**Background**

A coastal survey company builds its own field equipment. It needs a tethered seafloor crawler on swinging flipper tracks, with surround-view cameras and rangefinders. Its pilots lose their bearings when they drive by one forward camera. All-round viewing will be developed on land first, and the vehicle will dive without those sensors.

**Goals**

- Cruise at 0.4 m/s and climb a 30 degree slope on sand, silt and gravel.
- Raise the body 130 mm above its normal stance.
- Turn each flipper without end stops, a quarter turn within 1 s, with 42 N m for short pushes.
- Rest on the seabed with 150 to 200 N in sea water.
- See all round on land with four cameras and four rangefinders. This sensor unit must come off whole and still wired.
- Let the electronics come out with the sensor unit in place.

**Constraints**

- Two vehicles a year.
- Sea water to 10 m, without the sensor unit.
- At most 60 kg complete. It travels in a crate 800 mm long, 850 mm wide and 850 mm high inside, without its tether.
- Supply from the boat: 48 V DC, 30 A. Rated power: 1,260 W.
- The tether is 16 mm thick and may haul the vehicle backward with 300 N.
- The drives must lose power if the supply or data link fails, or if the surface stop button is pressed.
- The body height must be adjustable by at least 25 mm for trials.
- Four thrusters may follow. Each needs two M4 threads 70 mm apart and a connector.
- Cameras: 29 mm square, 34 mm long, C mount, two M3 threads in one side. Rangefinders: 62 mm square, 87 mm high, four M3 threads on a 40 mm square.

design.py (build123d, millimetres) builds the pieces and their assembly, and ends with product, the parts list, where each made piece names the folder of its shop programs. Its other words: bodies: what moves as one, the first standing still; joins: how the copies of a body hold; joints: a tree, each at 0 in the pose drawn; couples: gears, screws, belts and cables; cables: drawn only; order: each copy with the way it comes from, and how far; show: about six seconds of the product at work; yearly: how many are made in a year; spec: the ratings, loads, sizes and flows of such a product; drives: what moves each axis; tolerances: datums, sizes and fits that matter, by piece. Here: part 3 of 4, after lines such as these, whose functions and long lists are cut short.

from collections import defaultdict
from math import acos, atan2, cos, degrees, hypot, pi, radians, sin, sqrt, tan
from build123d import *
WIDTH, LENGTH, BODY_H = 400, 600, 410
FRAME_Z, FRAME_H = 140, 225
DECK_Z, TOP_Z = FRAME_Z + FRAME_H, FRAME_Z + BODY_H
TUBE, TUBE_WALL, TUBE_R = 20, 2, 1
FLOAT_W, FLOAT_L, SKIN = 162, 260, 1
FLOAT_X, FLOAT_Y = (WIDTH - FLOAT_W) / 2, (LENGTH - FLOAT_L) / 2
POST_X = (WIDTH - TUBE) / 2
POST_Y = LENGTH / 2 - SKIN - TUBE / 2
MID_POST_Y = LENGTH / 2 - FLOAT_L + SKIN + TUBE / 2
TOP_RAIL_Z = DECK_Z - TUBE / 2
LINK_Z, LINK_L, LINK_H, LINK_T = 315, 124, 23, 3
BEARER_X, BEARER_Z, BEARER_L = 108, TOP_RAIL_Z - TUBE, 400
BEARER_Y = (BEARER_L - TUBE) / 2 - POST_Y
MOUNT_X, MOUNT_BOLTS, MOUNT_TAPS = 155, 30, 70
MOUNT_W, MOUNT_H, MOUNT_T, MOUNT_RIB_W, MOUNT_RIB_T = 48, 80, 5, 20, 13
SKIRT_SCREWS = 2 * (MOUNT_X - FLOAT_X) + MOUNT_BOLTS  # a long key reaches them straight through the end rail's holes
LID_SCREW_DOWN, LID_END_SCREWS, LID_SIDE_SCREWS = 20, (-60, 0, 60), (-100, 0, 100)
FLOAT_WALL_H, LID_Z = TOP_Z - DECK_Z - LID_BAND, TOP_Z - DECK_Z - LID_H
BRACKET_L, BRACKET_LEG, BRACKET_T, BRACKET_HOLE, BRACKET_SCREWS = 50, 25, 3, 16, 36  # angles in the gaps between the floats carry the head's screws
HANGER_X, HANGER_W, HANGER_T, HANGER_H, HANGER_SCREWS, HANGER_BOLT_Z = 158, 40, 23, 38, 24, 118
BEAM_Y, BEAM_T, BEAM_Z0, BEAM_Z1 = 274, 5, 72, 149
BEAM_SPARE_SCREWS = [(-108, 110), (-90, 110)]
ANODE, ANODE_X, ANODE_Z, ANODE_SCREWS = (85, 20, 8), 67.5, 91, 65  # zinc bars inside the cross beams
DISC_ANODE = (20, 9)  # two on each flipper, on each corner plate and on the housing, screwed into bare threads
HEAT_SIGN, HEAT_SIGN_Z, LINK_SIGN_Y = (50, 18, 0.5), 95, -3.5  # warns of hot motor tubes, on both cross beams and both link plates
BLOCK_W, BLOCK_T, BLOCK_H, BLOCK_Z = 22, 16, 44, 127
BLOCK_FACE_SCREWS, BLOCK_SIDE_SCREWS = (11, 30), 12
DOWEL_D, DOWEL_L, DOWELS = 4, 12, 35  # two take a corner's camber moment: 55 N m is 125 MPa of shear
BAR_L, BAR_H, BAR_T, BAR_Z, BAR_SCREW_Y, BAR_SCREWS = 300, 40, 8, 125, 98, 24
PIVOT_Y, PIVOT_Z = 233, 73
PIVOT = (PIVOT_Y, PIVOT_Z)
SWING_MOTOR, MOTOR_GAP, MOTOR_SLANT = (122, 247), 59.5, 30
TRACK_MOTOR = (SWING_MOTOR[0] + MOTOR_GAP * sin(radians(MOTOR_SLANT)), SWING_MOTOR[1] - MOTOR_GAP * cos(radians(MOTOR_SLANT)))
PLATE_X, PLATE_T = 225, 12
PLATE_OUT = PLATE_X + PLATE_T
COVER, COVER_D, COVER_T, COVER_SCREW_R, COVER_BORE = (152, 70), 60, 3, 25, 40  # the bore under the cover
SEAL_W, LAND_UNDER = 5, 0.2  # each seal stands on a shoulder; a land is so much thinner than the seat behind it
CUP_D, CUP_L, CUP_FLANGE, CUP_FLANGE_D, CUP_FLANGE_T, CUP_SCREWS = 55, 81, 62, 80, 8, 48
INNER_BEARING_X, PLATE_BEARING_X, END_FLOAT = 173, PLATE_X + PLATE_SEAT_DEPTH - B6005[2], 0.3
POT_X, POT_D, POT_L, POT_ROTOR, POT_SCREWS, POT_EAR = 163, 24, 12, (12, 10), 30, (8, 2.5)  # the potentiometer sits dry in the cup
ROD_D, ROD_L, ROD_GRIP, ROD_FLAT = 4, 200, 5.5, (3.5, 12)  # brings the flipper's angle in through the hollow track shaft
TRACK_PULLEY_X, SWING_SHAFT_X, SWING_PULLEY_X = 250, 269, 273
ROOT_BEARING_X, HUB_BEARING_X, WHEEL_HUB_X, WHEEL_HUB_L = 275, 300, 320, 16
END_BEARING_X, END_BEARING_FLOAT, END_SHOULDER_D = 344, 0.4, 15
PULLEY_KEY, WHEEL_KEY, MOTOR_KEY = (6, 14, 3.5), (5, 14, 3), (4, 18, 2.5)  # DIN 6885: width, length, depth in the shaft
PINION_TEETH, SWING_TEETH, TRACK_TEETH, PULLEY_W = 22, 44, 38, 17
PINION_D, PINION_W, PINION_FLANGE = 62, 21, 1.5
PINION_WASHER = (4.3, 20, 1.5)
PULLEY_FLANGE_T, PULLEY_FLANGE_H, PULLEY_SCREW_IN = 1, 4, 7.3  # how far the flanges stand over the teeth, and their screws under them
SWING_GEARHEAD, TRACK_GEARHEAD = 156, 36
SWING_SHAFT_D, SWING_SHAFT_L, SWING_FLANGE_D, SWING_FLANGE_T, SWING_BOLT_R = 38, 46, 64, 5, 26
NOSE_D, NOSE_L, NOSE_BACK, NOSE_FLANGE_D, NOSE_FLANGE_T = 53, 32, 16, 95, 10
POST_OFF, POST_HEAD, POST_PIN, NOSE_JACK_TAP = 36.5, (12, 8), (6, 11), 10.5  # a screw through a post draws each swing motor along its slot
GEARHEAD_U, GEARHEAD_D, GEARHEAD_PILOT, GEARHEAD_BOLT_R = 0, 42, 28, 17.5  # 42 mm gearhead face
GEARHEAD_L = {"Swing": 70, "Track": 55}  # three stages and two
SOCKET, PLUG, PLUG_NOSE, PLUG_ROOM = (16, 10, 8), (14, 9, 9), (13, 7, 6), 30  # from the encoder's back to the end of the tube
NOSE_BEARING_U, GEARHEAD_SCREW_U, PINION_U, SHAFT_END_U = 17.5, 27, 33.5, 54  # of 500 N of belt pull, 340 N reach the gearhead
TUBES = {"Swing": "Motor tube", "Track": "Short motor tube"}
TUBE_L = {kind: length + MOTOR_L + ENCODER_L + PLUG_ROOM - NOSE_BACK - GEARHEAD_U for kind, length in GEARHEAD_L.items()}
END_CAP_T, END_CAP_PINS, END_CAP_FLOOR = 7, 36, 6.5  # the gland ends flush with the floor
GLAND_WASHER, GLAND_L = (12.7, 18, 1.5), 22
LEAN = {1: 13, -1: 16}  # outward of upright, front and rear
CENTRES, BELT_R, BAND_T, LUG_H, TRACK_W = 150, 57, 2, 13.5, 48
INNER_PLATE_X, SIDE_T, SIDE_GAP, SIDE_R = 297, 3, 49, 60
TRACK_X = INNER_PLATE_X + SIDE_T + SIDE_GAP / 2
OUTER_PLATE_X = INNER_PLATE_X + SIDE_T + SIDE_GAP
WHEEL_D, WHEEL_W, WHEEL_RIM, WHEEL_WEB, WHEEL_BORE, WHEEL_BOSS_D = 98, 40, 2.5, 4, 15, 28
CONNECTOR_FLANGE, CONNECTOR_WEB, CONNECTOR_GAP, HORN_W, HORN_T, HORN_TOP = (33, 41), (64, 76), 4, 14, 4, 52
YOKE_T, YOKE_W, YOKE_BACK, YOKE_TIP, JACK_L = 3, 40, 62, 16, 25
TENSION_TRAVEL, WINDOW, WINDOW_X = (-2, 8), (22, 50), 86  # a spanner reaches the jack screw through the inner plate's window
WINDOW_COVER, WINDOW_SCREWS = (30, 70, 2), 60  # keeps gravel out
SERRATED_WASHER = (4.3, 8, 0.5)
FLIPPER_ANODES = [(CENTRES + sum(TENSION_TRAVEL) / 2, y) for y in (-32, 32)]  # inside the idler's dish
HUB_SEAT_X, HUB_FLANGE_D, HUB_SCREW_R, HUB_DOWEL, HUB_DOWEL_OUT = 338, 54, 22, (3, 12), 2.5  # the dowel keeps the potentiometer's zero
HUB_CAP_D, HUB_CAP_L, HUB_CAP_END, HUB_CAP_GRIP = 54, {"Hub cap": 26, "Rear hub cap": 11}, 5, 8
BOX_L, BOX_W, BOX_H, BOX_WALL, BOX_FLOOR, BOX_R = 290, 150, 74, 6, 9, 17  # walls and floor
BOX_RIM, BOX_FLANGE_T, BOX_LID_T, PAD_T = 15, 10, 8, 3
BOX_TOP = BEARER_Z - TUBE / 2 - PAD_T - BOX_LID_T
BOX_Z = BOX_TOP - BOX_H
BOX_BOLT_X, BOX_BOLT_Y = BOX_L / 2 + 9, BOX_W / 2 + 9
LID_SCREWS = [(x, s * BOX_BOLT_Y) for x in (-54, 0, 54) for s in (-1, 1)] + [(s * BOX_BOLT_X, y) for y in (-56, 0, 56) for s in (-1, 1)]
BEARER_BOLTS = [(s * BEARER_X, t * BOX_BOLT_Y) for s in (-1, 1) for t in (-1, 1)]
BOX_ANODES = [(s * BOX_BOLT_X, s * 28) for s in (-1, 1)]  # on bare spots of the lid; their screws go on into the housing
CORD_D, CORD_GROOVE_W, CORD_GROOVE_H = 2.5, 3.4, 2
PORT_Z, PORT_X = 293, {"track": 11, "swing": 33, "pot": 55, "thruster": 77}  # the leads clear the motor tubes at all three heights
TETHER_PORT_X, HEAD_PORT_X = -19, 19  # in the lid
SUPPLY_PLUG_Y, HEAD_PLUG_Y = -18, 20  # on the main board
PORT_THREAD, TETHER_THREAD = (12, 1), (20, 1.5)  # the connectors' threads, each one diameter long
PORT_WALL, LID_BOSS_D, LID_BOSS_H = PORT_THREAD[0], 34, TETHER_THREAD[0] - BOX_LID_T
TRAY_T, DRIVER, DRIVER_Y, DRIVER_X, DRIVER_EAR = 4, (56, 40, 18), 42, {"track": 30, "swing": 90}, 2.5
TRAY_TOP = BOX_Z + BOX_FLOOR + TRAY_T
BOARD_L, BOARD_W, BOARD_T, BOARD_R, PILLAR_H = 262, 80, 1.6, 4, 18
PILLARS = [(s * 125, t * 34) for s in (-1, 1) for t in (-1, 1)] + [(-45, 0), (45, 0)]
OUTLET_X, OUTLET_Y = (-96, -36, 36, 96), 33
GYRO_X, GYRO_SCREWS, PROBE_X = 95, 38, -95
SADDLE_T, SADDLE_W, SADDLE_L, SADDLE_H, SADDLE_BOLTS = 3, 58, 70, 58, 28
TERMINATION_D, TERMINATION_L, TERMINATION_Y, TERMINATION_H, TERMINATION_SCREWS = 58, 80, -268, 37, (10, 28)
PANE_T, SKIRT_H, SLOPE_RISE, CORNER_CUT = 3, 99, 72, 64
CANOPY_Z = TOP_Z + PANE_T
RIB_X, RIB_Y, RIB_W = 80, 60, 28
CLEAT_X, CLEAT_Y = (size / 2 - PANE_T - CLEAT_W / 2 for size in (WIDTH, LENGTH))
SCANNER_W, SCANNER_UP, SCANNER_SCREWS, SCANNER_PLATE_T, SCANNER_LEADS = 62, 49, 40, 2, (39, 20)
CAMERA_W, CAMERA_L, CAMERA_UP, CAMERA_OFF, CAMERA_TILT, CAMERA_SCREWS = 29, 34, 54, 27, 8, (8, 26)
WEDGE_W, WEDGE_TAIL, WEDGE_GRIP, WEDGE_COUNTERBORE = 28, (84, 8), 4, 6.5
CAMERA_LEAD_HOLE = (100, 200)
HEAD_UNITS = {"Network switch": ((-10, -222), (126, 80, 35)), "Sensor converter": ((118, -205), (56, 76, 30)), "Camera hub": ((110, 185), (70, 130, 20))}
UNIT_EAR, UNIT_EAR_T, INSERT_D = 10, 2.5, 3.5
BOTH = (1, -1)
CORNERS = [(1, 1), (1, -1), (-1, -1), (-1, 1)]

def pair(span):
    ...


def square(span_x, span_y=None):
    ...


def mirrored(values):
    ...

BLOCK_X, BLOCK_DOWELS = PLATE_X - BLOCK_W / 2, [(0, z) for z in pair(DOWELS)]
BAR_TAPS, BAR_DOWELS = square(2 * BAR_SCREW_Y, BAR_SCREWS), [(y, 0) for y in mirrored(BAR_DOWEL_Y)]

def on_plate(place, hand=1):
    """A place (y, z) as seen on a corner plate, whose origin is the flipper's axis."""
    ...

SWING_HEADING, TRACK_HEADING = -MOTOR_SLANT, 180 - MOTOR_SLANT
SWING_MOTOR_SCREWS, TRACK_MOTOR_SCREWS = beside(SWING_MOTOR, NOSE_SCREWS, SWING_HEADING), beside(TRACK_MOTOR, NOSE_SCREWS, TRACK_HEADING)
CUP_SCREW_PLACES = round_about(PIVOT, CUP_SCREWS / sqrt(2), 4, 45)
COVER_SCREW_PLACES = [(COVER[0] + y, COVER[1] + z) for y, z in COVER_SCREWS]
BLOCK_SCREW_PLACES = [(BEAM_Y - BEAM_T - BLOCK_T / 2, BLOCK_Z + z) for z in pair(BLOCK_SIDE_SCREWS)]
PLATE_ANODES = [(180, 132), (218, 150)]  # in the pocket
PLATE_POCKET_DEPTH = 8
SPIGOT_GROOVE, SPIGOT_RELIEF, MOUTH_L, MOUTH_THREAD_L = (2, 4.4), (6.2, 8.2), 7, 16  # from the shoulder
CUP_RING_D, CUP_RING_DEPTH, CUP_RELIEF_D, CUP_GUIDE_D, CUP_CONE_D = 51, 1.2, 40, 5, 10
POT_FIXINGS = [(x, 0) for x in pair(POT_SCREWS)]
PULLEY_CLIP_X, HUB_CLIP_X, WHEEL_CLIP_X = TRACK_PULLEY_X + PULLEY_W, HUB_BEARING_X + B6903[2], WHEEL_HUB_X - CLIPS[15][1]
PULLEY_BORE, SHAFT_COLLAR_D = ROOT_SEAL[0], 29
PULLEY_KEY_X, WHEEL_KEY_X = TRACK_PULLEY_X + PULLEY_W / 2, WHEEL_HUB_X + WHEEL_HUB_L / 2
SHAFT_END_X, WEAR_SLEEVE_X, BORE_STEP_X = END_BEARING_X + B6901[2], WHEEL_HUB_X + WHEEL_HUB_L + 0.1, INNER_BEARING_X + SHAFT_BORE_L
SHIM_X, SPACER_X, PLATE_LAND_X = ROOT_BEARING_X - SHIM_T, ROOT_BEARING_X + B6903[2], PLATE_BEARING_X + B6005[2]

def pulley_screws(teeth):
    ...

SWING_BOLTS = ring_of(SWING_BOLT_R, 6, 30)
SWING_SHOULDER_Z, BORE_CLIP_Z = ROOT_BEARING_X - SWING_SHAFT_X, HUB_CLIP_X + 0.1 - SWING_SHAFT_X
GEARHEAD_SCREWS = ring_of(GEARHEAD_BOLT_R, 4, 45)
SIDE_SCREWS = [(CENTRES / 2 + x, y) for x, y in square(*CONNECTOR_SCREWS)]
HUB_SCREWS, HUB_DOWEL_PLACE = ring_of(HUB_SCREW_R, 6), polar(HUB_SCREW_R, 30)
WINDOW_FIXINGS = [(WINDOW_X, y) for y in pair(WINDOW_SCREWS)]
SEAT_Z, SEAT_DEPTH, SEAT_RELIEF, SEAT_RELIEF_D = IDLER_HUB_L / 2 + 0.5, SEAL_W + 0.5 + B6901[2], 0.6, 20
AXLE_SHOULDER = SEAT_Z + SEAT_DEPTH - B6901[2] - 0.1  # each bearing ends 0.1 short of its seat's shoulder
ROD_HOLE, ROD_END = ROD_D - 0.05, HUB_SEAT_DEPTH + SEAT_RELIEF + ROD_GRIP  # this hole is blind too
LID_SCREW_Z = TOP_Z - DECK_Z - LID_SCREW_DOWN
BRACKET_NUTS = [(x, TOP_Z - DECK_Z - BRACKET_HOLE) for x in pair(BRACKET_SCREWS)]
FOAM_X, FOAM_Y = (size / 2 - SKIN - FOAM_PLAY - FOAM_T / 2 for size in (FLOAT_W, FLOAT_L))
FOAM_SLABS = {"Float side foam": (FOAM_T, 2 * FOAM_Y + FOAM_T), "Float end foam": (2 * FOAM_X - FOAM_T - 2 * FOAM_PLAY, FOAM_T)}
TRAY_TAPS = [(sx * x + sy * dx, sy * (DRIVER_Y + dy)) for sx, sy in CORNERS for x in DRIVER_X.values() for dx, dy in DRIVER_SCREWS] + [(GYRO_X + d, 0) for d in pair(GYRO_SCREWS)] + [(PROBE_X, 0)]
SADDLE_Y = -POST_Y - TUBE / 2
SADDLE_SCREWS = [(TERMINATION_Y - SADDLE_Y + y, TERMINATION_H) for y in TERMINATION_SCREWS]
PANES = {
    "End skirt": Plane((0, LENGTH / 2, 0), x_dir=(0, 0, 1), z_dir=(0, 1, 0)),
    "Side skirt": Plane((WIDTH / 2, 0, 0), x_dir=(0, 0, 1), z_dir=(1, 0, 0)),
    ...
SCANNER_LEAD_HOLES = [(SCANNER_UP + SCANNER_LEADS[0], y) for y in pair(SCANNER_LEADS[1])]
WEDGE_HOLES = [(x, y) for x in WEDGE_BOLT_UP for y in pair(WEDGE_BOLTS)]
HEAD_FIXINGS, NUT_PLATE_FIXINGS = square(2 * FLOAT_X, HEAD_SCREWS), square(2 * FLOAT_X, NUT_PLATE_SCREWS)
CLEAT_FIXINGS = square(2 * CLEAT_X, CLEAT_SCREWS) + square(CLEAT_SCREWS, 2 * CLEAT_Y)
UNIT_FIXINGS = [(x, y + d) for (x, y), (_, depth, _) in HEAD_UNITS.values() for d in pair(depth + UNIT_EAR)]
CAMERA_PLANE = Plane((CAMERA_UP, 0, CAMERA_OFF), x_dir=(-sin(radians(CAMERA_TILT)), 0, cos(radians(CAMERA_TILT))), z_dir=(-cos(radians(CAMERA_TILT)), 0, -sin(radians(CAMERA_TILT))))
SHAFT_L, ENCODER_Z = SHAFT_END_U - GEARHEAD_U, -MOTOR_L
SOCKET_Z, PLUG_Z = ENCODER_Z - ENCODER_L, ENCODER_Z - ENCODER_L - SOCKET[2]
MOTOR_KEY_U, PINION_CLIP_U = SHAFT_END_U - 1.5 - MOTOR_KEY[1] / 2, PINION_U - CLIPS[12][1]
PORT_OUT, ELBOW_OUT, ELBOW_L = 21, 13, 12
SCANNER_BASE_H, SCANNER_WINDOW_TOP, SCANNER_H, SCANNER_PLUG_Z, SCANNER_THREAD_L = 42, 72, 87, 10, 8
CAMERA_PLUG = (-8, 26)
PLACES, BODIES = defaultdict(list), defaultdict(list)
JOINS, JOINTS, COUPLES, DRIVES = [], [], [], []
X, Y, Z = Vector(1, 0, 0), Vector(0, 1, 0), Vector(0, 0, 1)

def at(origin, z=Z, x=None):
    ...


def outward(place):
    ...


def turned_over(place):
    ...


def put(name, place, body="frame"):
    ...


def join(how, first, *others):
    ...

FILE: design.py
class Group:
    """Pieces that are put together aside, step by step."""

    def __init__(self, name, body="frame"):
        self.name, self.body, self.steps = name, body, []

    def step(self, copies, way=None, travel=40):
        self.steps.append({"put": copies, **({"from": tuple(way), "travel": travel} if way else {})})

    def fit(self, name, place, way=None, travel=40, body=None):
        self.step([put(name, place, body or self.body)], way, travel)
        return self.steps[-1]["put"][0]

    def drive(self, name, places, travel=45, body=None):
        """Screws or nuts that go in side by side, along their own axes."""
        self.step([put(name, place, body or self.body) for place in places], outward(places[0]), travel)
        return self.steps[-1]["put"]

    def reach(self, name, places, *moves, body=None):
        """Pieces that come round a corner; the moves lead from their places outward."""
        self.steps.append({"put": [put(name, place, body or self.body) for place in places], "path": [tuple(move) for move in moves]})
        return self.steps[-1]["put"]

    def sleeves(self, size, face, points):
        """Flush with the tube's face."""
        self.drive(f"Sleeve {size}", spots(face, points, TUBE_WALL - TUBE), TUBE)

    def anodes(self, places, screw="Button screw M4x12"):
        """Each on a spot that is left bare."""
        self.drive("Disc anode", places, 15)
        self.drive(screw, [place * Pos(0, 0, DISC_ANODE[1]) for place in places], 30)

    def lay(self, name, place, how, body=None):
        self.steps.append({"put": [put(name, place, body or self.body)], "in_place": how})
        return self.steps[-1]["put"][0]

    def take(self, group, way, travel):
        self.steps.append({"group": group.name, "steps": group.steps})
        self.step(["@" + group.name], way, travel)

    def bearing(self, kind, place, bodies, way, travel=40):
        """Returns the inner and the outer ring."""
        rings = [put(f"Bearing {kind} {ring}", place, body) for ring, body in zip(("inner", "outer"), bodies)]
        self.step(rings, way, travel)
        return rings


def spots(place, points, z=0):
    return [place * Pos(x, y, z) for x, y in points]


def build_frame(robot):
    """TIG-welded from square tube, then anodised."""
    def rail(name, centre, along, way):
        return robot.fit(name, at(centre, Z, along), way, 30)

    def post(name, x, y, foot, way):
        return robot.fit(name, at((x, y, (foot + DECK_Z) / 2), Y * (-x / POST_X), Z), way, 30)

    low = FRAME_Z + TUBE / 2
    sides = {1: rail("Bottom side rail", (POST_X, 0, low), Y, None)}
    posts, mids, tops = {}, {}, []
    for sy in BOTH:
        posts[1, sy] = post("Corner post", POST_X, sy * POST_Y, FRAME_Z, Y * sy)
        end = rail("Bottom end rail", (0, sy * POST_Y, low), X, -X)
        posts[-1, sy] = post("Corner post", -POST_X, sy * POST_Y, FRAME_Z, -X)
        join("weld", end, posts[1, sy], posts[-1, sy])
    sides[-1] = rail("Bottom side rail", (-POST_X, 0, low), Y, -X)
    for sx, sy in CORNERS:
        mids[sx, sy] = post("Middle post", sx * POST_X, sy * MID_POST_Y, FRAME_Z + TUBE, Z)
        join("weld", sides[sx], posts[sx, sy], mids[sx, sy])
        join("weld", rail("Top side rail", (sx * POST_X, sy * (POST_Y + MID_POST_Y) / 2, TOP_RAIL_Z), Y, Z), posts[sx, sy], mids[sx, sy])
    for sy in BOTH:
        for name, y, ends, along in (("Top end rail", POST_Y, posts, X * -sy), ("Top inner rail", MID_POST_Y, mids, X * sy)):
            tops.append(rail(name, (0, sy * y, TOP_RAIL_Z), along, Z))
            join("weld", tops[-1], ends[1, sy], ends[-1, sy])
    for sx in BOTH:
        bearer = rail("Bearer", (sx * BEARER_X, BEARER_Y, BEARER_Z), Y, -Z)
        bosses = robot.drive("Bearer boss", spots(Pos(sx * BEARER_X, 0, BEARER_Z - TUBE / 2), [(0, y) for y in pair(2 * BOX_BOLT_Y)]), TUBE + 5)
        join("weld", bearer, *tops[1:], *bosses)
    for sy in BOTH:
        for y, way, middle, span in ((POST_Y, sy, MOUNT_X, MOUNT_BOLTS), (MID_POST_Y, -sy, FLOAT_X, SKIRT_SCREWS)):
            face = at((0, sy * y + way * TUBE / 2, TOP_RAIL_Z), Y * way, X)
            robot.sleeves(4, face, [(x, 0) for x in mirrored(middle + d for d in pair(span))])
    for sx in BOTH:
        link = at((sx * WIDTH / 2, 0, LINK_Z), X * sx, Y * sx)
        bolts = [(y, 0) for y in pair(2 * MID_POST_Y)]
        robot.sleeves(4, link, bolts)
        plate = robot.fit("Link plate", link, X * sx)
        robot.drive("Screw M4x30", spots(link, bolts, LINK_T))
        robot.drive("Lock nut M4", spots(turned_over(link), bolts, TUBE), 12)
        join("glue", plate, robot.fit("Heat sign", link * Pos(0, LINK_SIGN_Y, LINK_T), X * sx, 10))

def build_housing(robot):
    """It hangs on four screws from below: with its plugs pulled it comes down between the motor tubes, and nothing else comes off."""
    box = Group("electronics housing")
    box.fit("Housing", Pos(0, 0, BOX_Z))
    for sy in BOTH:
        for piece, kinds in (("Bulkhead connector", ("track", "swing", "thruster")), ("Elbow connector", ("pot",))):
            box.drive(piece, [at((x, sy * BOX_W / 2, PORT_Z), Y * sy, X * sy) for x in mirrored(PORT_X[kind] for kind in kinds)], 15)
    tray, deck = Group("tray"), Pos(0, 0, TRAY_TOP)
    tray.fit("Tray", deck * Pos(0, 0, -TRAY_T))
    tray.drive("Motor driver", [deck * at((sx * x, sy * DRIVER_Y, 0), Z, X * sy) for sx, sy in CORNERS for x in DRIVER_X.values()])
    tray.fit("Gyro unit", deck * Pos(GYRO_X, 0), Z)
    tray.fit("Leak probe", deck * Pos(PROBE_X, 0), Z)
    tray.drive("Button screw M3x6", spots(deck, TRAY_TAPS, DRIVER_EAR))
    box.take(tray, Z, BOX_H)
    box.drive("Pillar", spots(deck, PILLARS), BOX_H)
    box.fit("Main board", deck * Pos(0, 0, PILLAR_H), Z)
    box.drive("Button screw M3x6", spots(deck, PILLARS, PILLAR_H + BOARD_T))
    box.fit("Lid seal", Pos(0, 0, BOX_TOP - (CORD_GROOVE_H + CORD_D) / 2), Z)
    lid = Pos(0, 0, BOX_TOP + BOX_LID_T)
    cover = Group("housing lid")  # its leads are long enough to be plugged in while it stands on edge
    cover.fit("Housing lid", Pos(0, 0, BOX_TOP))
    cover.fit("Tether connector", lid * Pos(TETHER_PORT_X, 0, LID_BOSS_H), Z)
    cover.fit("Bulkhead connector", lid * Pos(HEAD_PORT_X, 0, LID_BOSS_H), Z)
    box.take(cover, Z, 40)
    box.drive("Screw M4x16", spots(lid, LID_SCREWS))
    box.anodes(spots(lid, BOX_ANODES), "Screw M4x25")
    box.drive("Housing pad", spots(lid, [(s * BEARER_X, 0) for s in BOTH]))
    robot.take(box, -Z, 240)
    robot.drive("Screw M5x35", [turned_over(p) for p in spots(Pos(0, 0, BOX_TOP - BOX_FLANGE_T), BEARER_BOLTS)], 80)


def build_chassis_end(robot, sy):
    out = Y * sy
    face = at((0, sy * BEAM_Y, 0), out, X * -sy)
    hangers = [(s * HANGER_X, FRAME_Z) for s in BOTH]
    for place in spots(face, hangers):
        robot.fit("Hanger", place, -Z)
    screws = [(x + d, sy * POST_Y) for x, _ in hangers for d in pair(HANGER_SCREWS)]
    robot.sleeves(5, Pos(0, 0, FRAME_Z + TUBE), screws)
    robot.drive("Screw M5x30", spots(Pos(0, 0, FRAME_Z + TUBE), screws), 35)
    beam = Group(f"cross beam {sy}")
    plate = beam.fit("Cross beam", face * Pos(0, 0, -BEAM_T))
    join("glue", plate, beam.fit("Heat sign", face * Pos(0, HEAT_SIGN_Z, 0), out, 10))
    for sx in BOTH:
        seat, block = at((sx * BLOCK_X, sy * (BEAM_Y - BEAM_T), BLOCK_Z), -out, X * sx), Group(f"corner block {sx}, {sy}")
        join("press", block.fit("Corner block", seat), *block.drive("Dowel 4x12", spots(turned_over(seat), BLOCK_DOWELS, BEAM_T - DOWEL_L), 15))
        beam.take(block, -out, 15)
        beam.drive("Screw M4x16", spots(turned_over(seat), square(*BLOCK_FACE_SCREWS), BEAM_T))
        anode, screws = at((sx * ANODE_X, sy * (BEAM_Y - BEAM_T), ANODE_Z), -out, X), [(x, 0) for x in pair(ANODE_SCREWS)]
        beam.fit("Anode", anode, -out)  # on a spot that is left bare
        beam.drive("Button screw M5x20", spots(turned_over(anode), screws, BEAM_T), 25)
        beam.drive("Lock nut M5", spots(anode, screws, ANODE[2]), 12)
    beam.drive("Screw M4x12", spots(face, BEAM_SPARE_SCREWS), 15)
    beam.drive("Lock nut M4", [turned_over(p) for p in spots(face, BEAM_SPARE_SCREWS, -BEAM_T)], 12)
    robot.take(beam, -Z, 60)
    bolts = [(x, HANGER_BOLT_Z) for x, _ in hangers]
    robot.drive("Button screw M6x35", spots(face, bolts, HANGER_T))
    robot.drive("Lock nut M6", [turned_over(p) for p in spots(face, bolts, -BEAM_T)], 12)


def close_can(group, name, end, way):
    """The end cap, with its O-ring and gland; end is the can's mouth, z pointing into it. The cable slides in the loose gland while the cap is screwed home."""
    cap = Group(name + " cap")
    cap.fit("End cap", end)
    cap.fit("Can O-ring", end * Pos(0, 0, sum(SPIGOT_GROOVE) / 2), -way, 20)
    back = turned_over(end * Pos(0, 0, -END_CAP_T))
    cap.drive("Gland washer", [back], 10)
    cap.drive("Cable gland", [back * Pos(0, 0, GLAND_WASHER[2])], 12)
    group.take(cap, way, 20)


def build_module(name, kind, flange):
    """A gearmotor in its sealed tube, which goes on once the plug is latched. Returns the group, the output shaft, the motor and its rotor."""
    module, out, pinion = Group(name + " module"), outward(flange), name + " pinion"
    nose = module.fit("Motor nose", flange)
    _, outer = module.bearing(6001, flange * Pos(0, 0, NOSE_BEARING_U), (pinion, "frame"), -out, 55)
    face = flange * Pos(0, 0, GEARHEAD_U)
    back = face * Pos(0, 0, -GEARHEAD_L[kind])
    _, shaft, motor, rotor, encoder = unit = [put(f"{kind} {piece}", place, body) for piece, place, body in (
        ("gearhead", face, "frame"), ("gearhead shaft", face, pinion), ("motor", back, "frame"), ("motor rotor", back, name + " rotor"), ("encoder", back, "frame"))]
    module.step(unit, -out, 90)
    module.drive("Sealing washer", spots(flange, GEARHEAD_SCREWS, GEARHEAD_SCREW_U), 10)
    module.drive("Screw M4x35", spots(flange, GEARHEAD_SCREWS, GEARHEAD_SCREW_U + 1))
    join("press", nose, outer, module.fit("Seal 12x22", flange * Pos(0, 0, NOSE_L - SEAL_W), out))
    module.lay("Circlip 12", flange * Pos(0, 0, PINION_CLIP_U), "opened", pinion)
    join("press", shaft, module.fit("Key 4x18", flange * Pos(6 - MOTOR_KEY[2], 0, MOTOR_KEY_U), Plane(flange).x_dir, 6, pinion))
    module.fit("Can O-ring", flange * Pos(0, 0, -NOSE_BACK - sum(SPIGOT_GROOVE) / 2), -out, TUBE_L[kind])
    join("snap", module.fit("Motor plug", back * Pos(0, 0, PLUG_Z), -out, 12), encoder)
    end = flange * Pos(0, 0, -NOSE_BACK - TUBE_L[kind])
    module.fit(TUBES[kind], end, -out, TUBE_L[kind])
    close_can(module, name, end, -out)
    return module, shaft, motor, rotor


def build_stage(name, flange, piece, place):
    """A pinion with its belt round it. Returns the group and both."""
    stage = Group(name + " belt")
    belt = stage.fit(piece, place)
    pinion, = stage.reach("Pinion", [flange * Pos(0, 0, PINION_U)], place.position - (flange * Pos(0, 0, PINION_U + PINION_W / 2)).position, outward(flange) * 30, body=name + " pinion")
    return stage, pinion, belt


def clamp_pinion(robot, name, flange):
    face = flange * Pos(0, 0, PINION_U + PINION_W)
    robot.drive("Pinion washer", [face], 10, name + " pinion")
    robot.drive("Button screw M4x10", [face * Pos(0, 0, PINION_WASHER[2])], 15, name + " pinion")


def fit_flange(group, kind, teeth, face, body=None):
    group.fit(kind + " pulley flange", face, outward(face), 90, body)
    group.drive("Button screw M3x6", spots(face, pulley_screws(teeth), PULLEY_FLANGE_T), 10, body)


def build_seat(name, piece, mouth_place, body):
    """A wheel's bearing seat with its seal. Returns the group and the seat."""
    seat = Group(name, body)
    cup = seat.fit(piece, mouth_place)
    join("press", cup, seat.fit("Seal 28x38", turned_over(mouth_place * Pos(0, 0, SEAL_W)), -outward(mouth_place), 10))
    return seat, cup


def build_wheel(piece, body, place):
    wheel = Group(body, body)
    rim = wheel.fit(piece, place)
    tyre = wheel.fit("Tyre", place, outward(place), WHEEL_W + 5)
    join("glue", rim, tyre)
    return wheel, rim, tyre


def corner_name(sx, sy):
    return ("front " if sy > 0 else "rear ") + ("right" if sx > 0 else "left")


def build_corner(robot, sx, sy):
    name, out, lean = corner_name(sx, sy), X * sx, LEAN[sy]
    flipper, track, idler = (f"{name} {word}" for word in ("flipper", "track", "idler"))
    swing_drive, track_drive = f"{name} swing drive", f"{name} track drive"

    def on(place, station, heading=0, way=1):
        return at((sx * station, sy * place[0], place[1]), out * way, (0, sy * sin(radians(heading)), cos(radians(heading))))

    def arm(station, x=0, way=1):
        return on(PIVOT, station, lean, way) * Pos(x, 0)

    def clamp_motor(group, screws, station, way):
        group.drive("Washer M5", [on(p, station, 0, way) for p in screws], 25)
        group.drive("Screw M5x20", [on(p, station + way, 0, way) for p in screws], 25)

    # Corner plate with the track shaft and both motor modules
    corner = Group(name + " corner")
    plate = corner.fit("Corner plate " + ("A" if sx == sy else "B"), at((sx * PLATE_X, sy * PIVOT_Y, PIVOT_Z), out, Y * sx))
    corner.anodes([on(p, PLATE_X + PLATE_POCKET_DEPTH, 0, -1) for p in PLATE_ANODES])
    spindle = Group(name + " shaft", track)
    shaft = spindle.fit("Track shaft", on(PIVOT, INNER_BEARING_X))
    for station, way, travel in ((INNER_BEARING_X, -out, 15), (PLATE_BEARING_X, out, 135)):
        join("press", shaft, spindle.bearing(6005, on(PIVOT, station), (track, "frame"), way, travel)[0])
    corner.take(spindle, -out, 130)
    corner.fit("Cup O-ring", on(PIVOT, PLATE_X - CUP_RING_DEPTH / 2), -out, 60)
    corner.fit("Bearing cup", on(PIVOT, PLATE_X), -out, 60)
    corner.drive("Screw M5x20", [on(p, PLATE_X - CUP_FLANGE_T, 0, -1) for p in CUP_SCREW_PLACES])
    join("press", plate, corner.fit("Seal 25x37", on(PIVOT, PLATE_OUT - SEAL_W), out, 125))
    swing_flange, track_flange = on(SWING_MOTOR, PLATE_OUT, SWING_HEADING), on(TRACK_MOTOR, PLATE_X - NOSE_FLANGE_T, TRACK_HEADING)
    swing_module, *swing_unit = build_module(swing_drive, "Swing", swing_flange)
    track_module, *track_unit = build_module(track_drive, "Track", track_flange)
    corner.take(track_module, -out, 60)
    clamp_motor(corner, TRACK_MOTOR_SCREWS, PLATE_X - NOSE_FLANGE_T, -1)
    corner.take(swing_module, out, 230)
    post = swing_flange * Pos(POST_OFF, 0)
    corner.fit("Jack post", post, out, 15)
    corner.drive("Screw M4x20", [post * at((POST_HEAD[1] / 2, 0, NOSE_FLANGE_T / 2), X)], 25)
    corner.fit("Plate cover", on(COVER, PLATE_OUT), out)
    corner.drive("Button screw M3x8", [on(p, PLATE_OUT + COVER_T) for p in COVER_SCREW_PLACES], 15)
    robot.take(corner, out, 230)
    robot.drive("Screw M5x25", [on(p, PLATE_OUT) for p in BLOCK_SCREW_PLACES], 30)
    yield

    # Belt stages; once a belt lies on both wheels, its motor is slid outward and screwed tight.
    def belt(motor, station):
        return on(PIVOT, station, degrees(atan2(*on_plate(motor))))

    join("press", shaft, robot.fit("Key 6x14", on(PIVOT, PULLEY_KEY_X) * Pos(PULLEY_BORE / 2 - PULLEY_KEY[2], 0), Z, 8, track))
    flanged = Group(name + " track pulley", track)
    track_pulley = flanged.fit("Track pulley", on(PIVOT, TRACK_PULLEY_X))
    fit_flange(flanged, "Track", TRACK_TEETH, on(PIVOT, TRACK_PULLEY_X, 0, -1))
    robot.take(flanged, out, 105)
    robot.lay("Circlip 20", on(PIVOT, PULLEY_CLIP_X), "opened", track)
    stage, track_pinion, track_belt = build_stage(track_drive, track_flange, "Track drive belt", belt(TRACK_MOTOR, TRACK_PULLEY_X + PULLEY_W / 2))
    robot.take(stage, out, 110)
    clamp_pinion(robot, track_drive, track_flange)
    fit_flange(robot, "Track", TRACK_TEETH, on(PIVOT, PULLEY_CLIP_X), track)

    # The flipper's inner half: swing shaft, side plate, connector, idler and swing stage
    root, back = Group(name + " flipper root", flipper), arm(INNER_PLATE_X, way=-1)
    hub = root.fit("Swing shaft", arm(SWING_SHAFT_X))
    join("press", hub, root.fit("Seal 20x32", arm(SWING_SHAFT_X + SEAL_W, way=-1), -out, 10))
    root.fit("Inner plate", arm(INNER_PLATE_X), -out)
    root.anodes(spots(arm(INNER_PLATE_X + SIDE_T), FLIPPER_ANODES))
    flanged = Group(name + " swing pulley", flipper)
    swing_pulley = flanged.fit("Swing pulley", arm(SWING_PULLEY_X))
    fit_flange(flanged, "Swing", SWING_TEETH, arm(SWING_PULLEY_X + PULLEY_W))
    root.take(flanged, -out, 40)
    root.drive("Screw M5x20", spots(arm(INNER_PLATE_X + SIDE_T + SWING_FLANGE_T), SWING_BOLTS))
    spacer = Group(name + " connector", flipper)
    spacer.fit("Connector", arm(TRACK_X))
    rollers = {f"{name} roller {k}": place for k, place in enumerate(spots(arm(TRACK_X), SIDE_SCREWS), 1)}
    rolls = [spacer.fit("Roller", place, Plane(place).y_dir * (y / abs(y)), 15, body) for (body, place), (_, y) in zip(rollers.items(), SIDE_SCREWS)]
    spacer.drive("Roller axle", list(rollers.values()), SIDE_GAP + 5)
    jack = Group(name + " jack screw", flipper)
    jack.fit("Jack screw", arm(TRACK_X) * at((CENTRES - YOKE_BACK - 3.5, 0, 0), X, Y))
    along = Plane(arm(0)).x_dir
    jack.fit("Nut M5", arm(TRACK_X) * at((CONNECTOR_WEB[1], 0, 0), X, Y), -along, 25)
    spacer.take(jack, along, 25)
    root.take(spacer, out, 30)

    def screw_side(group, face):
        """The serrated washers bite through the anodising, and bond plates and axles to the anodes."""
        group.drive("Serrated washer M4", spots(face, SIDE_SCREWS), 10, flipper)
        group.drive("Button screw M4x12", spots(face, SIDE_SCREWS, SERRATED_WASHER[2]), body=flipper)

    screw_side(root, back)
    free_wheel, rim, idler_tyre = build_wheel("Idler wheel", idler, arm(TRACK_X, CENTRES))
    axle = free_wheel.fit("Idler axle", arm(TRACK_X, CENTRES), out)
    join("press", axle, rim)  # knurled
    for s in BOTH:
        join("press", axle, free_wheel.bearing(6901, arm(TRACK_X + s * AXLE_SHOULDER, CENTRES, s), (idler, flipper), out * s, 15)[0])
        seat, _ = build_seat(f"{idler} seat {s}", "Idler seat", arm(TRACK_X + s * SEAT_Z, CENTRES, s), flipper)
        free_wheel.take(seat, out * s, 20)
    free_wheel.fit("Yoke", arm(TRACK_X, CENTRES), -along, 80, flipper)
    root.take(free_wheel, out, 55)
    root.drive("Button screw M5x8", [back * Pos(CENTRES, 0)])
    root.fit("Window cover", back * Pos(WINDOW_X, 0), -out, 10)
    root.drive("Button screw M3x6", spots(back, WINDOW_FIXINGS, WINDOW_COVER[2]), 10)
    stage, swing_pinion, swing_belt = build_stage(swing_drive, swing_flange, "Swing drive belt", belt(SWING_MOTOR, PLATE_OUT + PINION_U + PINION_W / 2))
    root.take(stage, -out, 30)
    fit_flange(root, "Swing", SWING_TEETH, arm(SWING_PULLEY_X, way=-1))
    robot.take(root, out, 90)

    # The swing shaft's bearings are warmed, and pushed home by their inner rings. Then the post's screw tensions the swing belt, and its motor is clamped.
    robot.fit("Bearing shim", on(PIVOT, SHIM_X), out, 80, track)
    join("press", shaft, robot.bearing(6903, arm(ROOT_BEARING_X), (track, flipper), out, 80)[0])
    robot.fit("Bearing spacer", on(PIVOT, SPACER_X), out, 75, track)
    join("press", shaft, robot.bearing(6903, arm(HUB_BEARING_X), (track, flipper), out, 55)[0])
    robot.lay("Circlip 17", on(PIVOT, HUB_CLIP_X), "opened", track)
    robot.lay("Bore clip 30", arm(SWING_SHAFT_X + BORE_CLIP_Z), "opened", flipper)
    join("press", hub, robot.fit("Seal 17x32", arm(SWING_SHAFT_X + SWING_SHAFT_L - SEAL_W), out, 45, flipper))
    clamp_pinion(robot, swing_drive, swing_flange)
    clamp_motor(robot, SWING_MOTOR_SCREWS, PLATE_OUT + NOSE_FLANGE_T, 1)

    # Drive wheel and hub seat. The seat stays on when a track is changed, and keeps the shaft's bore shut.
    robot.lay("Circlip 15", on(PIVOT, WHEEL_CLIP_X), "opened", track)
    join("press", shaft, robot.fit("Key 5x14", on(PIVOT, WHEEL_KEY_X) * Pos(WHEEL_BORE / 2 - WHEEL_KEY[2], 0), Z, 8, track))
    wheel, rim, tyre = build_wheel("Drive wheel", track, on(PIVOT, TRACK_X))
    robot.take(wheel, out, 50)
    join("press", shaft, robot.fit("Wear sleeve", on(PIVOT, WEAR_SLEEVE_X), out, 20, track))
    join("press", shaft, robot.bearing(6901, arm(END_BEARING_X), (track, flipper), out, 15)[0])
    seat, hub_seat = build_seat(name + " hub seat", "Hub seat", arm(HUB_SEAT_X), flipper)
    join("press", hub_seat, seat.fit("Angle rod", arm(HUB_SEAT_X + ROD_END - ROD_L), -out, 25))  # knurled
    join("press", hub_seat, seat.fit("Dowel 3x12", arm(OUTER_PLATE_X + HUB_DOWEL_OUT - HUB_DOWEL[1]) * Pos(*HUB_DOWEL_PLACE), out, 15))
    robot.take(seat, out, ROD_L)

    # The track's guiding teeth fold over the tyres as it is pushed on, and the jack screw is set while the flipper is still open.
    tread = Group(name + " track belt", flipper)
    rubber = tread.fit("Track belt", arm(TRACK_X, way=sx * sy))
    liner = tread.fit("Belt liner", arm(TRACK_X), out, 55)
    join("glue", liner, rubber)
    robot.take(tread, out, 55)
    face = OUTER_PLATE_X + SIDE_T
    robot.fit("Outer plate", arm(OUTER_PLATE_X), out, 15, flipper)
    robot.fit("Hub cap" if sy > 0 else "Rear hub cap", arm(face), out, 10, flipper)
    robot.drive("Screw M3x16", spots(arm(face + HUB_CAP_GRIP), HUB_SCREWS), body=flipper)
    screw_side(robot, arm(face))
    robot.drive("Button screw M5x8", [arm(face, CENTRES)], body=flipper)

    # The potentiometer goes on last, from the open end of the cup, where the rod's flat is in sight.
    robot.step([put("Potentiometer", on(PIVOT, POT_X, way=-1)), put("Potentiometer shaft", arm(POT_X, way=-1), flipper)], -out, 30)
    robot.drive("Button screw M3x8", spots(on(PIVOT, POT_X, way=-1), POT_FIXINGS, POT_EAR[1]), 30)
    close_can(robot, name + " cup", on(PIVOT, PLATE_X - CUP_L), -out)

    # Axes: a flipper swings outward and down for a positive angle, a track runs toward +Y.
    def hinge(joint, base, body, place, axis=-X, **more):
        JOINTS.append({"name": joint, "type": "hinge", "on": base, "moves": body, "at": tuple(place.position), "axis": tuple(axis), **more})

    swing = name + " swing"
    hinge(swing, "frame", flipper, arm(INNER_PLATE_X), X * -sy, range=[-180, 180])  # it has no stops and may turn on and on
    hinge(track, flipper, track, arm(TRACK_X))
    hinge(idler, flipper, idler, arm(TRACK_X, CENTRES))
    COUPLES.append({"follows": idler, "drive": track, "between": [idler_tyre, tyre], "belt": liner})
    for (body, place), roll in zip(rollers.items(), rolls):
        hinge(body, flipper, body, place)
        COUPLES.append({"follows": body, "drive": track, "between": [roll, tyre], "belt": liner})
    for drive, flange, joint, axis, (output, motor, rotor), wheels, loop, ratio, rating in (
            (swing_drive, swing_flange, swing, X * -sy, swing_unit, [swing_pinion, swing_pulley], swing_belt, SWING_GEARHEAD, {"rated": 28, "peak": 42, "speed": 135}),
            (track_drive, track_flange, track, -X, track_unit, [track_pinion, track_pulley], track_belt, TRACK_GEARHEAD, {"rated": 7.5, "peak": 18, "speed": 675, "with": swing})):
        for body in (drive + " pinion", drive + " rotor"):
            hinge(body, "frame", body, flange, axis)
        COUPLES.append({"follows": drive + " pinion", "drive": joint, "between": wheels, "belt": loop})
        COUPLES.append({"follows": drive + " rotor", "drive": drive + " pinion", "ratio": ratio, "between": [rotor, output], "unit": True})
        DRIVES.append({"joint": joint, "by": [motor, rotor], "brake": False, **rating})
    yield


def build_side_bar(robot, sx):
    """Two dowels at each end hold a corner plate against pitching; the screws only clamp it, and are tightened once the dowels are in."""
    bar = at((sx * (PLATE_X - BAR_T), 0, BAR_Z), X * sx, Y * sx)
    tie = robot.fit("Side bar", bar, -Z, 115)
    robot.drive("Screw M5x20", spots(bar, BAR_TAPS, BAR_T + PLATE_T), 25)
    join("press", tie, *robot.drive("Dowel 5x20", spots(bar, BAR_DOWELS), 25))


def build_tether_anchor(robot):
    base = Pos(0, SADDLE_Y, DECK_Z)
    bolts = [(x, TUBE / 2) for x in pair(SADDLE_BOLTS)]
    robot.sleeves(5, base, bolts)
    robot.fit("Tether saddle", base, Z)
    robot.drive("Screw M5x30", spots(base, bolts, SADDLE_T))
    robot.drive("Lock nut M5", [turned_over(p) for p in spots(base, bolts, -TUBE)], 12)
    robot.fit("Tether termination", at((0, TERMINATION_Y, DECK_Z + TERMINATION_H), Y, X), Z, 60)
    for s in BOTH:
        robot.drive("Button screw M4x12", [base * at((s * SADDLE_W / 2, y, z), X * s) for y, z in SADDLE_SCREWS], 15)


def build_float(robot, sx, sy):
    block = Group(corner_name(sx, sy) + " float")
    centre = Pos(sx * FLOAT_X, sy * FLOAT_Y, DECK_Z)
    outer, inner = (centre * Rot(0, 0, 90 + 90 * s) for s in (sy, -sy))

    def lined(name, place):
        skin = Group(f"{block.name}, {name}")
        wall = skin.fit(name, place)
        side, end = (skin.fit(slab, place * Pos(*spot), Z, FLOAT_WALL_H) for slab, spot in zip(FOAM_SLABS, ((FOAM_X, 0), (0, -FOAM_Y))))
        join("glue", wall, side, end)
        return skin, wall, side

    half_skin, wall, foam = lined("Float wall inner", inner)
    nuts = [inner * at((x, -FLOAT_L / 2, -TUBE / 2), -Y) for x in pair(SKIRT_SCREWS)]
    join("press", wall, *half_skin.drive("Clinch nut M4", nuts, 5))
    join("press", wall, *half_skin.drive("Clinch nut M4", [inner * at((x, SKIN - FLOAT_L / 2, z), Y) for x, z in BRACKET_NUTS], 5))
    block.steps += half_skin.steps
    other_skin, other_wall, other_foam = lined("Float wall " + ("B" if sx == sy else "A"), outer)
    block.take(other_skin, Y * sy, FLOAT_L)
    join("glue", wall, other_foam)
    join("glue", other_wall, foam)
    block.fit("Float lid", centre * at((0, 0, LID_Z), Z, X * sx), Z, 25)
    for side in (outer, inner):
        block.drive("Tapping screw 2.2x6.5", [side * at((x, -FLOAT_L / 2, LID_SCREW_Z), -Y) for x in LID_END_SCREWS], 10)
        block.drive("Tapping screw 2.2x6.5", [side * at((FLOAT_W / 2, y, LID_SCREW_Z), X) for y in LID_SIDE_SCREWS], 10)
    block.fit("Head bracket", inner * at((0, -FLOAT_L / 2, TOP_Z - DECK_Z), -Z, X), Y * -sy, 10)
    block.drive("Button screw M4x10", [inner * at((x, -FLOAT_L / 2 - BRACKET_T, z), -Y) for x, z in BRACKET_NUTS], 15)
    mount = at((sx * MOUNT_X, sy * LENGTH / 2, TOP_RAIL_Z), Y * sy, X)
    bolts = [(x, 0) for x in pair(MOUNT_BOLTS)]
    robot.take(block, Z, 80)
    robot.reach("Screw M4x25", [turned_over(p) * Pos(0, 0, SKIN + TUBE) for p in nuts], Y * sy * 70, Z * -260)
    robot.fit("Thruster mount", mount, Y * sy)
    robot.drive("Washer M4", spots(mount, bolts, MOUNT_T), 10)
    robot.drive("Screw M4x35", spots(mount, bolts, MOUNT_T + 0.8))
    robot.reach("Lock nut M4", spots(turned_over(mount), bolts, SKIN + TUBE), Y * sy * -15, Z * -260)
    robot.drive("Button screw M4x10", spots(mount, [(0, y) for y in pair(MOUNT_TAPS)], MOUNT_RIB_T))


def on_pane(name, sx=1, sy=1):
    plane = PANES[name]
    origin, x, z = (Vector(sx * v.X, sy * v.Y, v.Z) for v in (plane.origin, plane.x_dir, plane.z_dir))
    return at(origin + Z * CANOPY_Z, z, x)


SLOPES = [(name, s, s) for name in ("End slope", "Side slope") for s in BOTH]

def build_head(robot):
    """It is built and wired aside. Four screws, reached from below in the gaps between the floats, hold it on."""
    def from_below(points, z=TOP_Z):
        return [at((x, y, z), -Z) for x, y in points]

    head = Group("head")
    sheet = head.fit("Canopy floor", Pos(0, 0, TOP_Z))
    join("snap", head.fit("Feed grommet", Pos(HEAD_PORT_X, 0, CANOPY_Z), Z, 10), sheet)
    join("press", sheet, *head.drive("Insert M2.5x3", spots(Pos(0, 0, CANOPY_Z), UNIT_FIXINGS), 10))  # knurled and melted in; their holes are drawn as the inserts leave them
    head.drive("Nut plate", [Pos(x, 0, CANOPY_Z) for x in pair(2 * FLOAT_X)], 10)
    head.drive("Button screw M3x8", from_below(NUT_PLATE_FIXINGS), 12)
    for name, (place, _) in HEAD_UNITS.items():
        head.fit(name, Pos(*place, CANOPY_Z), Z)
    head.drive("Button screw M2.5x5", spots(Pos(0, 0, CANOPY_Z + UNIT_EAR_T), UNIT_FIXINGS))

    canopy, panes = Group("canopy"), {}  # solvent-cemented along its mitres

    def pane(name, sx, sy, *neighbours):
        place = on_pane(name, sx, sy)
        panes[name, sx, sy] = canopy.fit(name, place, outward(place) if panes else None, 20)
        join("glue", panes[name, sx, sy], *(panes[n] for n in neighbours))

    top = ("Canopy top", 1, 1)
    pane(*top)
    for grommet in canopy.drive("Camera grommet", spots(on_pane(*top), square(*(2 * v for v in CAMERA_LEAD_HOLE))), 10):
        join("snap", grommet, panes[top])
    for slope in SLOPES:
        pane(*slope, top)
    for sx, sy in CORNERS:
        pane("Corner facet", sx, sy, top, ("End slope", sy, sy), ("Side slope", sx, sx))
    for s in BOTH:
        pane("End skirt", s, s, ("End slope", s, s), *(("Corner facet", t, s) for t in BOTH))
        join("glue", canopy.fit("Canopy cleat", at((0, s * CLEAT_Y, CANOPY_Z), Z, Y), -Z, 20), panes["End skirt", s, s])
    for s in BOTH:
        pane("Side skirt", s, s, ("Side slope", s, s), *(("Corner facet", s, t) for t in BOTH), *(("End skirt", t, t) for t in BOTH))
        join("glue", canopy.fit("Canopy cleat", Pos(s * CLEAT_X, 0, CANOPY_Z), -Z, 20), panes["Side skirt", s, s])
    for sx, sy in CORNERS:
        for kind, s, foot, inward in (("End", sy, (sx * RIB_X, sy * (LENGTH / 2 - PANE_T)), Y * -sy), ("Side", sx, (sx * (WIDTH / 2 - PANE_T), sy * RIB_Y), X * -sx)):
            rib = canopy.fit("Canopy rib", at((*foot, CANOPY_Z), inward.cross(Z), inward), -Z, 130)
            join("glue", rib, panes[kind + " skirt", s, s], panes[kind + " slope", s, s])
    for slope in SLOPES:
        place = on_pane(*slope) * Pos(SCANNER_UP, 0)
        for grommet in canopy.drive("Scanner grommet", spots(on_pane(*slope), SCANNER_LEAD_HOLES), 10):
            join("snap", grommet, panes[slope])
        canopy.fit("Scanner plate", place, outward(place))
        canopy.step([put(piece, place * Pos(0, 0, SCANNER_PLATE_T)) for piece in ("Rangefinder", "Rangefinder cap")], outward(place))
        canopy.drive("Button screw M3x12", spots(turned_over(place), square(SCANNER_SCREWS), PANE_T), 15)
    for sx, sy in CORNERS:
        facet = on_pane("Corner facet", sx, sy)
        eye, back = Group(corner_name(sx, sy) + " camera"), facet * CAMERA_PLANE.location
        eye.fit("Camera", back)
        eye.drive("Lens", [back * Pos(0, 0, CAMERA_L)], 10)
        eye.fit("Camera wedge", back, -outward(facet), 10)
        eye.drive("Button screw M3x8", [back * at((-CAMERA_W / 2 - WEDGE_GRIP, 0, z), -X) for z in CAMERA_SCREWS], 10)
        canopy.take(eye, outward(facet), 30)
        canopy.drive("Button screw M3x8", spots(turned_over(facet), WEDGE_HOLES, PANE_T), 12)
    head.take(canopy, Z, 50)
    head.drive("Button screw M4x12", from_below(CLEAT_FIXINGS), 15)
    robot.take(head, Z, 20)
    robot.drive("Washer M5", from_below(HEAD_FIXINGS, TOP_Z - BRACKET_T), 15)
    robot.drive("Screw M5x12", from_below(HEAD_FIXINGS, TOP_Z - BRACKET_T - 1), 15)


def build_robot():
    """Every screw that goes into metal without a lock nut is set with threadlocker, which also keeps sea water out of its thread; those of the anodes and the head's four go in dry."""
    robot = Group("robot")
    build_frame(robot)
    build_tether_anchor(robot)
    for sx, sy in CORNERS:
        build_float(robot, sx, sy)
    build_housing(robot)
    for sy in BOTH:
        build_chassis_end(robot, sy)
    corners = [build_corner(robot, sx, sy) for sx, sy in CORNERS]
    for corner in corners:
        next(corner)
    for sx in BOTH:
        build_side_bar(robot, sx)
    for corner in corners:
        next(corner)
    build_head(robot)
    return robot.steps


ORDER = build_robot()


def copies(name, shape):
    return [place * shape for place in PLACES[name]]


# ---------------------------------------------------------------- cables

def cable(d, finish, corners, bend=None, first=None):
    """A cable along straight runs between the corners, rounded to the bend radius; the first corner may have its own."""
    corners, through = [Vector(c) for c in corners], []
    ways = [(b - a).normalized() for a, b in zip(corners, corners[1:])]
    rooms = [(b - a).length * (1 if k in (0, len(ways) - 1) else 0.5) for k, (a, b) in enumerate(zip(corners, corners[1:]))]
    stops = [(corners[0], ways[0])]
    for k, corner in enumerate(corners[1:-1]):
        cut = min((first if first and k == 0 else bend or 4 * d) * tan(radians(ways[k].get_angle(ways[k + 1])) / 2), rooms[k], rooms[k + 1])
        stops += [(corner - ways[k] * cut, ways[k]), (corner + ways[k + 1] * cut, ways[k + 1])]
    for point, way in stops + [(corners[-1], ways[-1])]:
        if not through or (point - Vector(through[-1][1])).length > 1:
            through.append(["frame", [round(v, 1) for v in point], [round(v, 3) for v in way]])
    return {"d": d, "finish": finish, "through": through}


def coil(centre, across, up, drift, turns):
    """The corners of loose turns, from the lower corner toward +across."""
    return [Vector(centre) + (Vector(across) * a + Vector(up) * b) * (1 - 0.012 * k) + Vector(drift) * (k / 4)
            for k, (a, b) in enumerate([(1, -1), (1, 1), (-1, 1), (-1, -1)] * turns)]


BLACK = "black rubber"
COIL_X, COIL_Z, ROPE_X = {1: 75, -1: 113}, 217, -30
MOTOR_CABLE_BEND, TERMINAL_R = 18, 18.5
COILS = {"track": (80, 48, 194, 5), "swing": (68, 37, 199, -4)}  # half width, half height, y, and the height over its port at which the cable leaves
BOARD_TOP, DRIVER_TOP, SOCKET_Y = TRAY_TOP + PILLAR_H + BOARD_T, TRAY_TOP + DRIVER[2], DRIVER_Y + 11
POT_PLUG_X, BUS_PLUG, END_PLUG_X, LINK_PLUG_X, LOOP_Z = 60, (114, 22), 120, 18, BOX_TOP - 10


def corner_cables(sx, sy):
    def side(points):
        return [(sx * x, sy * y, z) for x, y, z in points]

    port_out, port_in = BOX_W / 2 + PORT_OUT, BOX_W / 2 - PORT_WALL
    for kind, (y, z), flange_x, rise in (("track", TRACK_MOTOR, PLATE_X - NOSE_FLANGE_T, -17 * sx * sy), ("swing", SWING_MOTOR, PLATE_OUT, -20)):
        a, b, coil_y, over = COILS[kind]
        port, middle, size = PORT_X[kind], COIL_X[sx * sy], kind.title()
        turns = coil((middle, coil_y, COIL_Z), (a, 0, 0), (0, 0, b), (0, 9, 0), 3)[:-3]
        x1, y1, _ = turns[-1]
        turn_x = flange_x - NOSE_BACK - TUBE_L[size] - END_CAP_T - GLAND_WASHER[2] - GLAND_L - MOTOR_CABLE_BEND
        start = [(flange_x + GEARHEAD_U - GEARHEAD_L[size] + PLUG_Z - PLUG[2], y, z), (turn_x, y, z), (turn_x, coil_y, z + rise)]
        yield cable(6, BLACK, side([*start, *turns, (x1, y1, PORT_Z + over - 8), (port, y1 - 30, PORT_Z + over), (port, port_out + 30, PORT_Z), (port, port_out, PORT_Z)]), 40, MOTOR_CABLE_BEND)
        socket = DRIVER_X[kind] - 14
        yield cable(3, "grey plastic", side([(port, port_in, PORT_Z), (socket, SOCKET_Y, PORT_Z - (9 if kind == "swing" else 0)), (socket, SOCKET_Y, DRIVER_TOP)]))
    for s in BOTH:  # ties round both coils
        x, near, far, inner, outer = COIL_X[sx * sy], COILS["track"][2] - 4, COILS["swing"][2] + 28, COIL_Z + s * 28, COIL_Z + s * 52
        yield cable(2, BLACK, side([(x, near, inner + s * 12), (x, near, outer), (x, far, outer), (x, far, inner), (x, near, inner), (x, near, inner + s * 11)]))
    for x in OUTLET_X[2:]:
        yield cable(3, "red plastic", side([(x, OUTLET_Y, BOARD_TOP), (x, OUTLET_Y, LOOP_Z), (x, SOCKET_Y, LOOP_Z), (x, SOCKET_Y, DRIVER_TOP)]))
    port, drop_y = PORT_X["pot"], BOX_W / 2 + ELBOW_OUT
    yield cable(4, BLACK, side([(POT_X - POT_L, *PIVOT), (92, *PIVOT), (80, 180, FRAME_Z - 10), (port, drop_y, FRAME_Z), (port, drop_y, PORT_Z - ELBOW_L)]))
    yield cable(2, "grey plastic", side([(port, port_in, PORT_Z), (port, SOCKET_Y + 2, PORT_Z), (POT_PLUG_X - 6, SOCKET_Y - 8, LOOP_Z), (POT_PLUG_X, OUTLET_Y, LOOP_Z), (POT_PLUG_X, OUTLET_Y, BOARD_TOP)]))


def motor_leads():
    """From each motor's terminals, past its encoder, to the socket."""
    z = (SOCKET_Z + PLUG_Z) / 2
    for place in PLACES["Swing motor"] + PLACES["Track motor"]:
        for s, finish in ((1, "red plastic"), (-1, BLACK)):
            points = [(s * TERMINAL_R, 0, ENCODER_Z), (s * TERMINAL_R, 0, z), (s * SOCKET[0] / 2, 0, z)]
            yield cable(1.6, finish, [(place * Pos(p)).position for p in points], 5)


def housing_cables():
    boss = BOX_TOP + BOX_LID_T + LID_BOSS_H
    lid_in, head_in, lid_out = boss - TETHER_THREAD[0], boss - PORT_THREAD[0], boss + PORT_OUT
    axis_z, bus_x = DECK_Z + TERMINATION_H, BUS_PLUG[0] - 3
    for sy in BOTH:
        y = sy * SOCKET_Y
        yield cable(2, "blue plastic", [(BUS_PLUG[0], sy * BUS_PLUG[1], BOARD_TOP), (BUS_PLUG[0], sy * BUS_PLUG[1], LOOP_Z), (bus_x, y, LOOP_Z), (bus_x, y, DRIVER_TOP)])
        for middle in (60, 0, -60):
            yield cable(2, "blue plastic", [(middle + 8, y, DRIVER_TOP), (middle + 8, y, DRIVER_TOP + 9), (middle - 8, y, DRIVER_TOP + 9), (middle - 8, y, DRIVER_TOP)])
    for s, start in ((1, (GYRO_X + GYRO_SCREWS / 2 - 5, 0, TRAY_TOP + 8)), (-1, (PROBE_X - 21, 0, TRAY_TOP + 1.5))):
        edge = s * (BOARD_L / 2 + 4)
        yield cable(2, "grey plastic", [start, (edge, 0, start[2]), (edge, 0, LOOP_Z), (s * END_PLUG_X, 0, LOOP_Z), (s * END_PLUG_X, 0, BOARD_TOP)])

    def service_loop(d, finish, start, far_x, out_y, z, plug):
        return cable(d, finish, [start, (*start[:2], z), (far_x, out_y, z), (far_x, plug[1], z), (*plug, z), (*plug, BOARD_TOP)], 3 * d)

    for s, finish, z in ((1, "red plastic", LOOP_Z - 2), (-1, BLACK, LOOP_Z - 7)):
        yield service_loop(4, finish, (TETHER_PORT_X, 3 * s, lid_in), -110, 14, z, (3.6 * s, SUPPLY_PLUG_Y))
    yield service_loop(2, "blue plastic", (TETHER_PORT_X + 6, -3, lid_in), 105, -3, LOOP_Z - 4, (LINK_PLUG_X, SUPPLY_PLUG_Y))
    yield service_loop(4, "red plastic", (HEAD_PORT_X + 1, 0, head_in), 105, -6, LOOP_Z + 1, (0, HEAD_PLUG_Y))
    yield cable(3, "yellow plastic", [(HEAD_PORT_X - 3, 2, head_in), (HEAD_PORT_X - 3, 2, LOOP_Z), (TETHER_PORT_X + 6, 3, LOOP_Z), (TETHER_PORT_X + 6, 3, lid_in)], 9)
    yield cable(10, BLACK, [(0, TERMINATION_Y + TERMINATION_L + 12, axis_z), (0, -150, axis_z), (TETHER_PORT_X, -90, axis_z + 15), (TETHER_PORT_X, 0, axis_z + 15), (TETHER_PORT_X, 0, lid_out)])
    yield cable(16, BLACK, [(0, TERMINATION_Y - 16, axis_z), (0, -335, axis_z), (45, -335, 290), (148, -328, 135), (160, -335, 8), (120, -440, 8)], 60)  # the tether
    (x, y), (_, depth, height) = HEAD_UNITS["Sensor converter"]
    yield cable(7, BLACK, [(HEAD_PORT_X, 0, lid_out), (HEAD_PORT_X, 0, CANOPY_Z + 40), (x, -90, CANOPY_Z + height / 2), (x, y + depth / 2, CANOPY_Z + height / 2)])
    back, front, over = -BEAM_Y - 2.5, -POST_Y - 17, FRAME_Z + TUBE + 7
    for s in BOTH:  # the recovery line is hitched round the end rail
        x = ROPE_X + 7 * s
        yield cable(4.5, "light grey plastic", [(ROPE_X, front + 4, FRAME_Z - 6), (x, back, FRAME_Z - 6), (x, back, over), (x, front, over), (ROPE_X + 2.3 * s, front - 3, FRAME_Z - 5),
                                                (2.3 * s, front - 14, FRAME_Z - 45), (4 + 2.3 * s, front - 18, 60)], 14)


def head_cables():
    def lead(place, *points):
        return [(place * Pos(p)).position for p in points]

    def socket(name, along, reach=30):
        """The last run into a unit, through the face that looks toward the middle."""
        (x, y), (_, depth, height) = HEAD_UNITS[name]
        s = 1 if y < 0 else -1
        return [(x + along, y + s * (depth / 2 + d), CANOPY_Z + height / 2) for d in (reach, 0)]

    slack = [
        ("light grey plastic", [(-30, 120, CANOPY_Z + 40), (-60, -60, CANOPY_Z + 20)]),
        ("white plastic", coil((-8, -222, CANOPY_Z + 60), (-52, 0, -6), (0, -22, -12), (3, 0, 3), 4) + [(-20, -140, CANOPY_Z + 60)]),
        ("#2f9e7c plastic", [(140, 60, CANOPY_Z + 50), *coil((150, 130, CANOPY_Z + 72), (14, 22, 0), (0, 0, 24), (-4, 3, 0), 3), (60, 40, CANOPY_Z + 10)]),
        ("#e0662f plastic", [(-60, -110, CANOPY_Z + 60), (170, -130, CANOPY_Z + 10), *coil((166, -260, CANOPY_Z + 45), (-24, -28, 0), (0, 0, 36), (1, -2, 0), 2)[:-1],
                             (176, -150, CANOPY_Z + 10), (60, -110, CANOPY_Z + 18)])]
    for k, (slope, (finish, turns)) in enumerate(zip(SLOPES, slack)):
        data, power = (lead(on_pane(*slope), (x, y, SCANNER_PLATE_T + SCANNER_PLUG_Z), (x, y, -30)) for x, y in SCANNER_LEAD_HOLES)
        yield cable(4, finish, data + turns + socket("Network switch", -40 + 22 * k), 30)
        spare = coil((140, 25, CANOPY_Z + 42), (17, 28, 0), (0, 0, 32), (-5, 3, 0), 2) if k == 2 else [(30 + 10 * k, -80, CANOPY_Z + 30)]
        yield cable(4, BLACK, power + spare + socket("Sensor converter", (-22, -12, 12, 22)[k]), 30)
    for k, (sx, sy) in enumerate(CORNERS):
        x, y, top = sx * CAMERA_LEAD_HOLE[0], sy * CAMERA_LEAD_HOLE[1], CANOPY_Z + SKIRT_H + SLOPE_RISE
        plug = lead(on_pane("Corner facet", sx, sy) * CAMERA_PLANE.location, (CAMERA_PLUG[0], 0, -CAMERA_PLUG[1]), (CAMERA_PLUG[0], 0, -104))
        yield cable(5, BLACK, plug + [(x, y, top + 12), (x - 8 * sx, y - 8 * sy, top - 60), (60 + 8 * k, 40, CANOPY_Z + 20)] + socket("Camera hub", -24 + 16 * k), 24)
    yield cable(4, BLACK, socket("Sensor converter", -6, 45)[::-1] + socket("Network switch", 50, 55))
    yield cable(4, "light grey plastic", socket("Sensor converter", 6, 55)[::-1] + socket("Network switch", 58, 45))
    yield cable(4, BLACK, socket("Sensor converter", 17, 70)[::-1] + socket("Camera hub", -31, 60))
    yield cable(4, "light grey plastic", socket("Camera hub", 31, 50)[::-1] + socket("Network switch", 38, 70))


CABLES = [*(c for sx, sy in CORNERS for c in corner_cables(sx, sy)), *motor_leads(), *housing_cables(), *head_cables()]
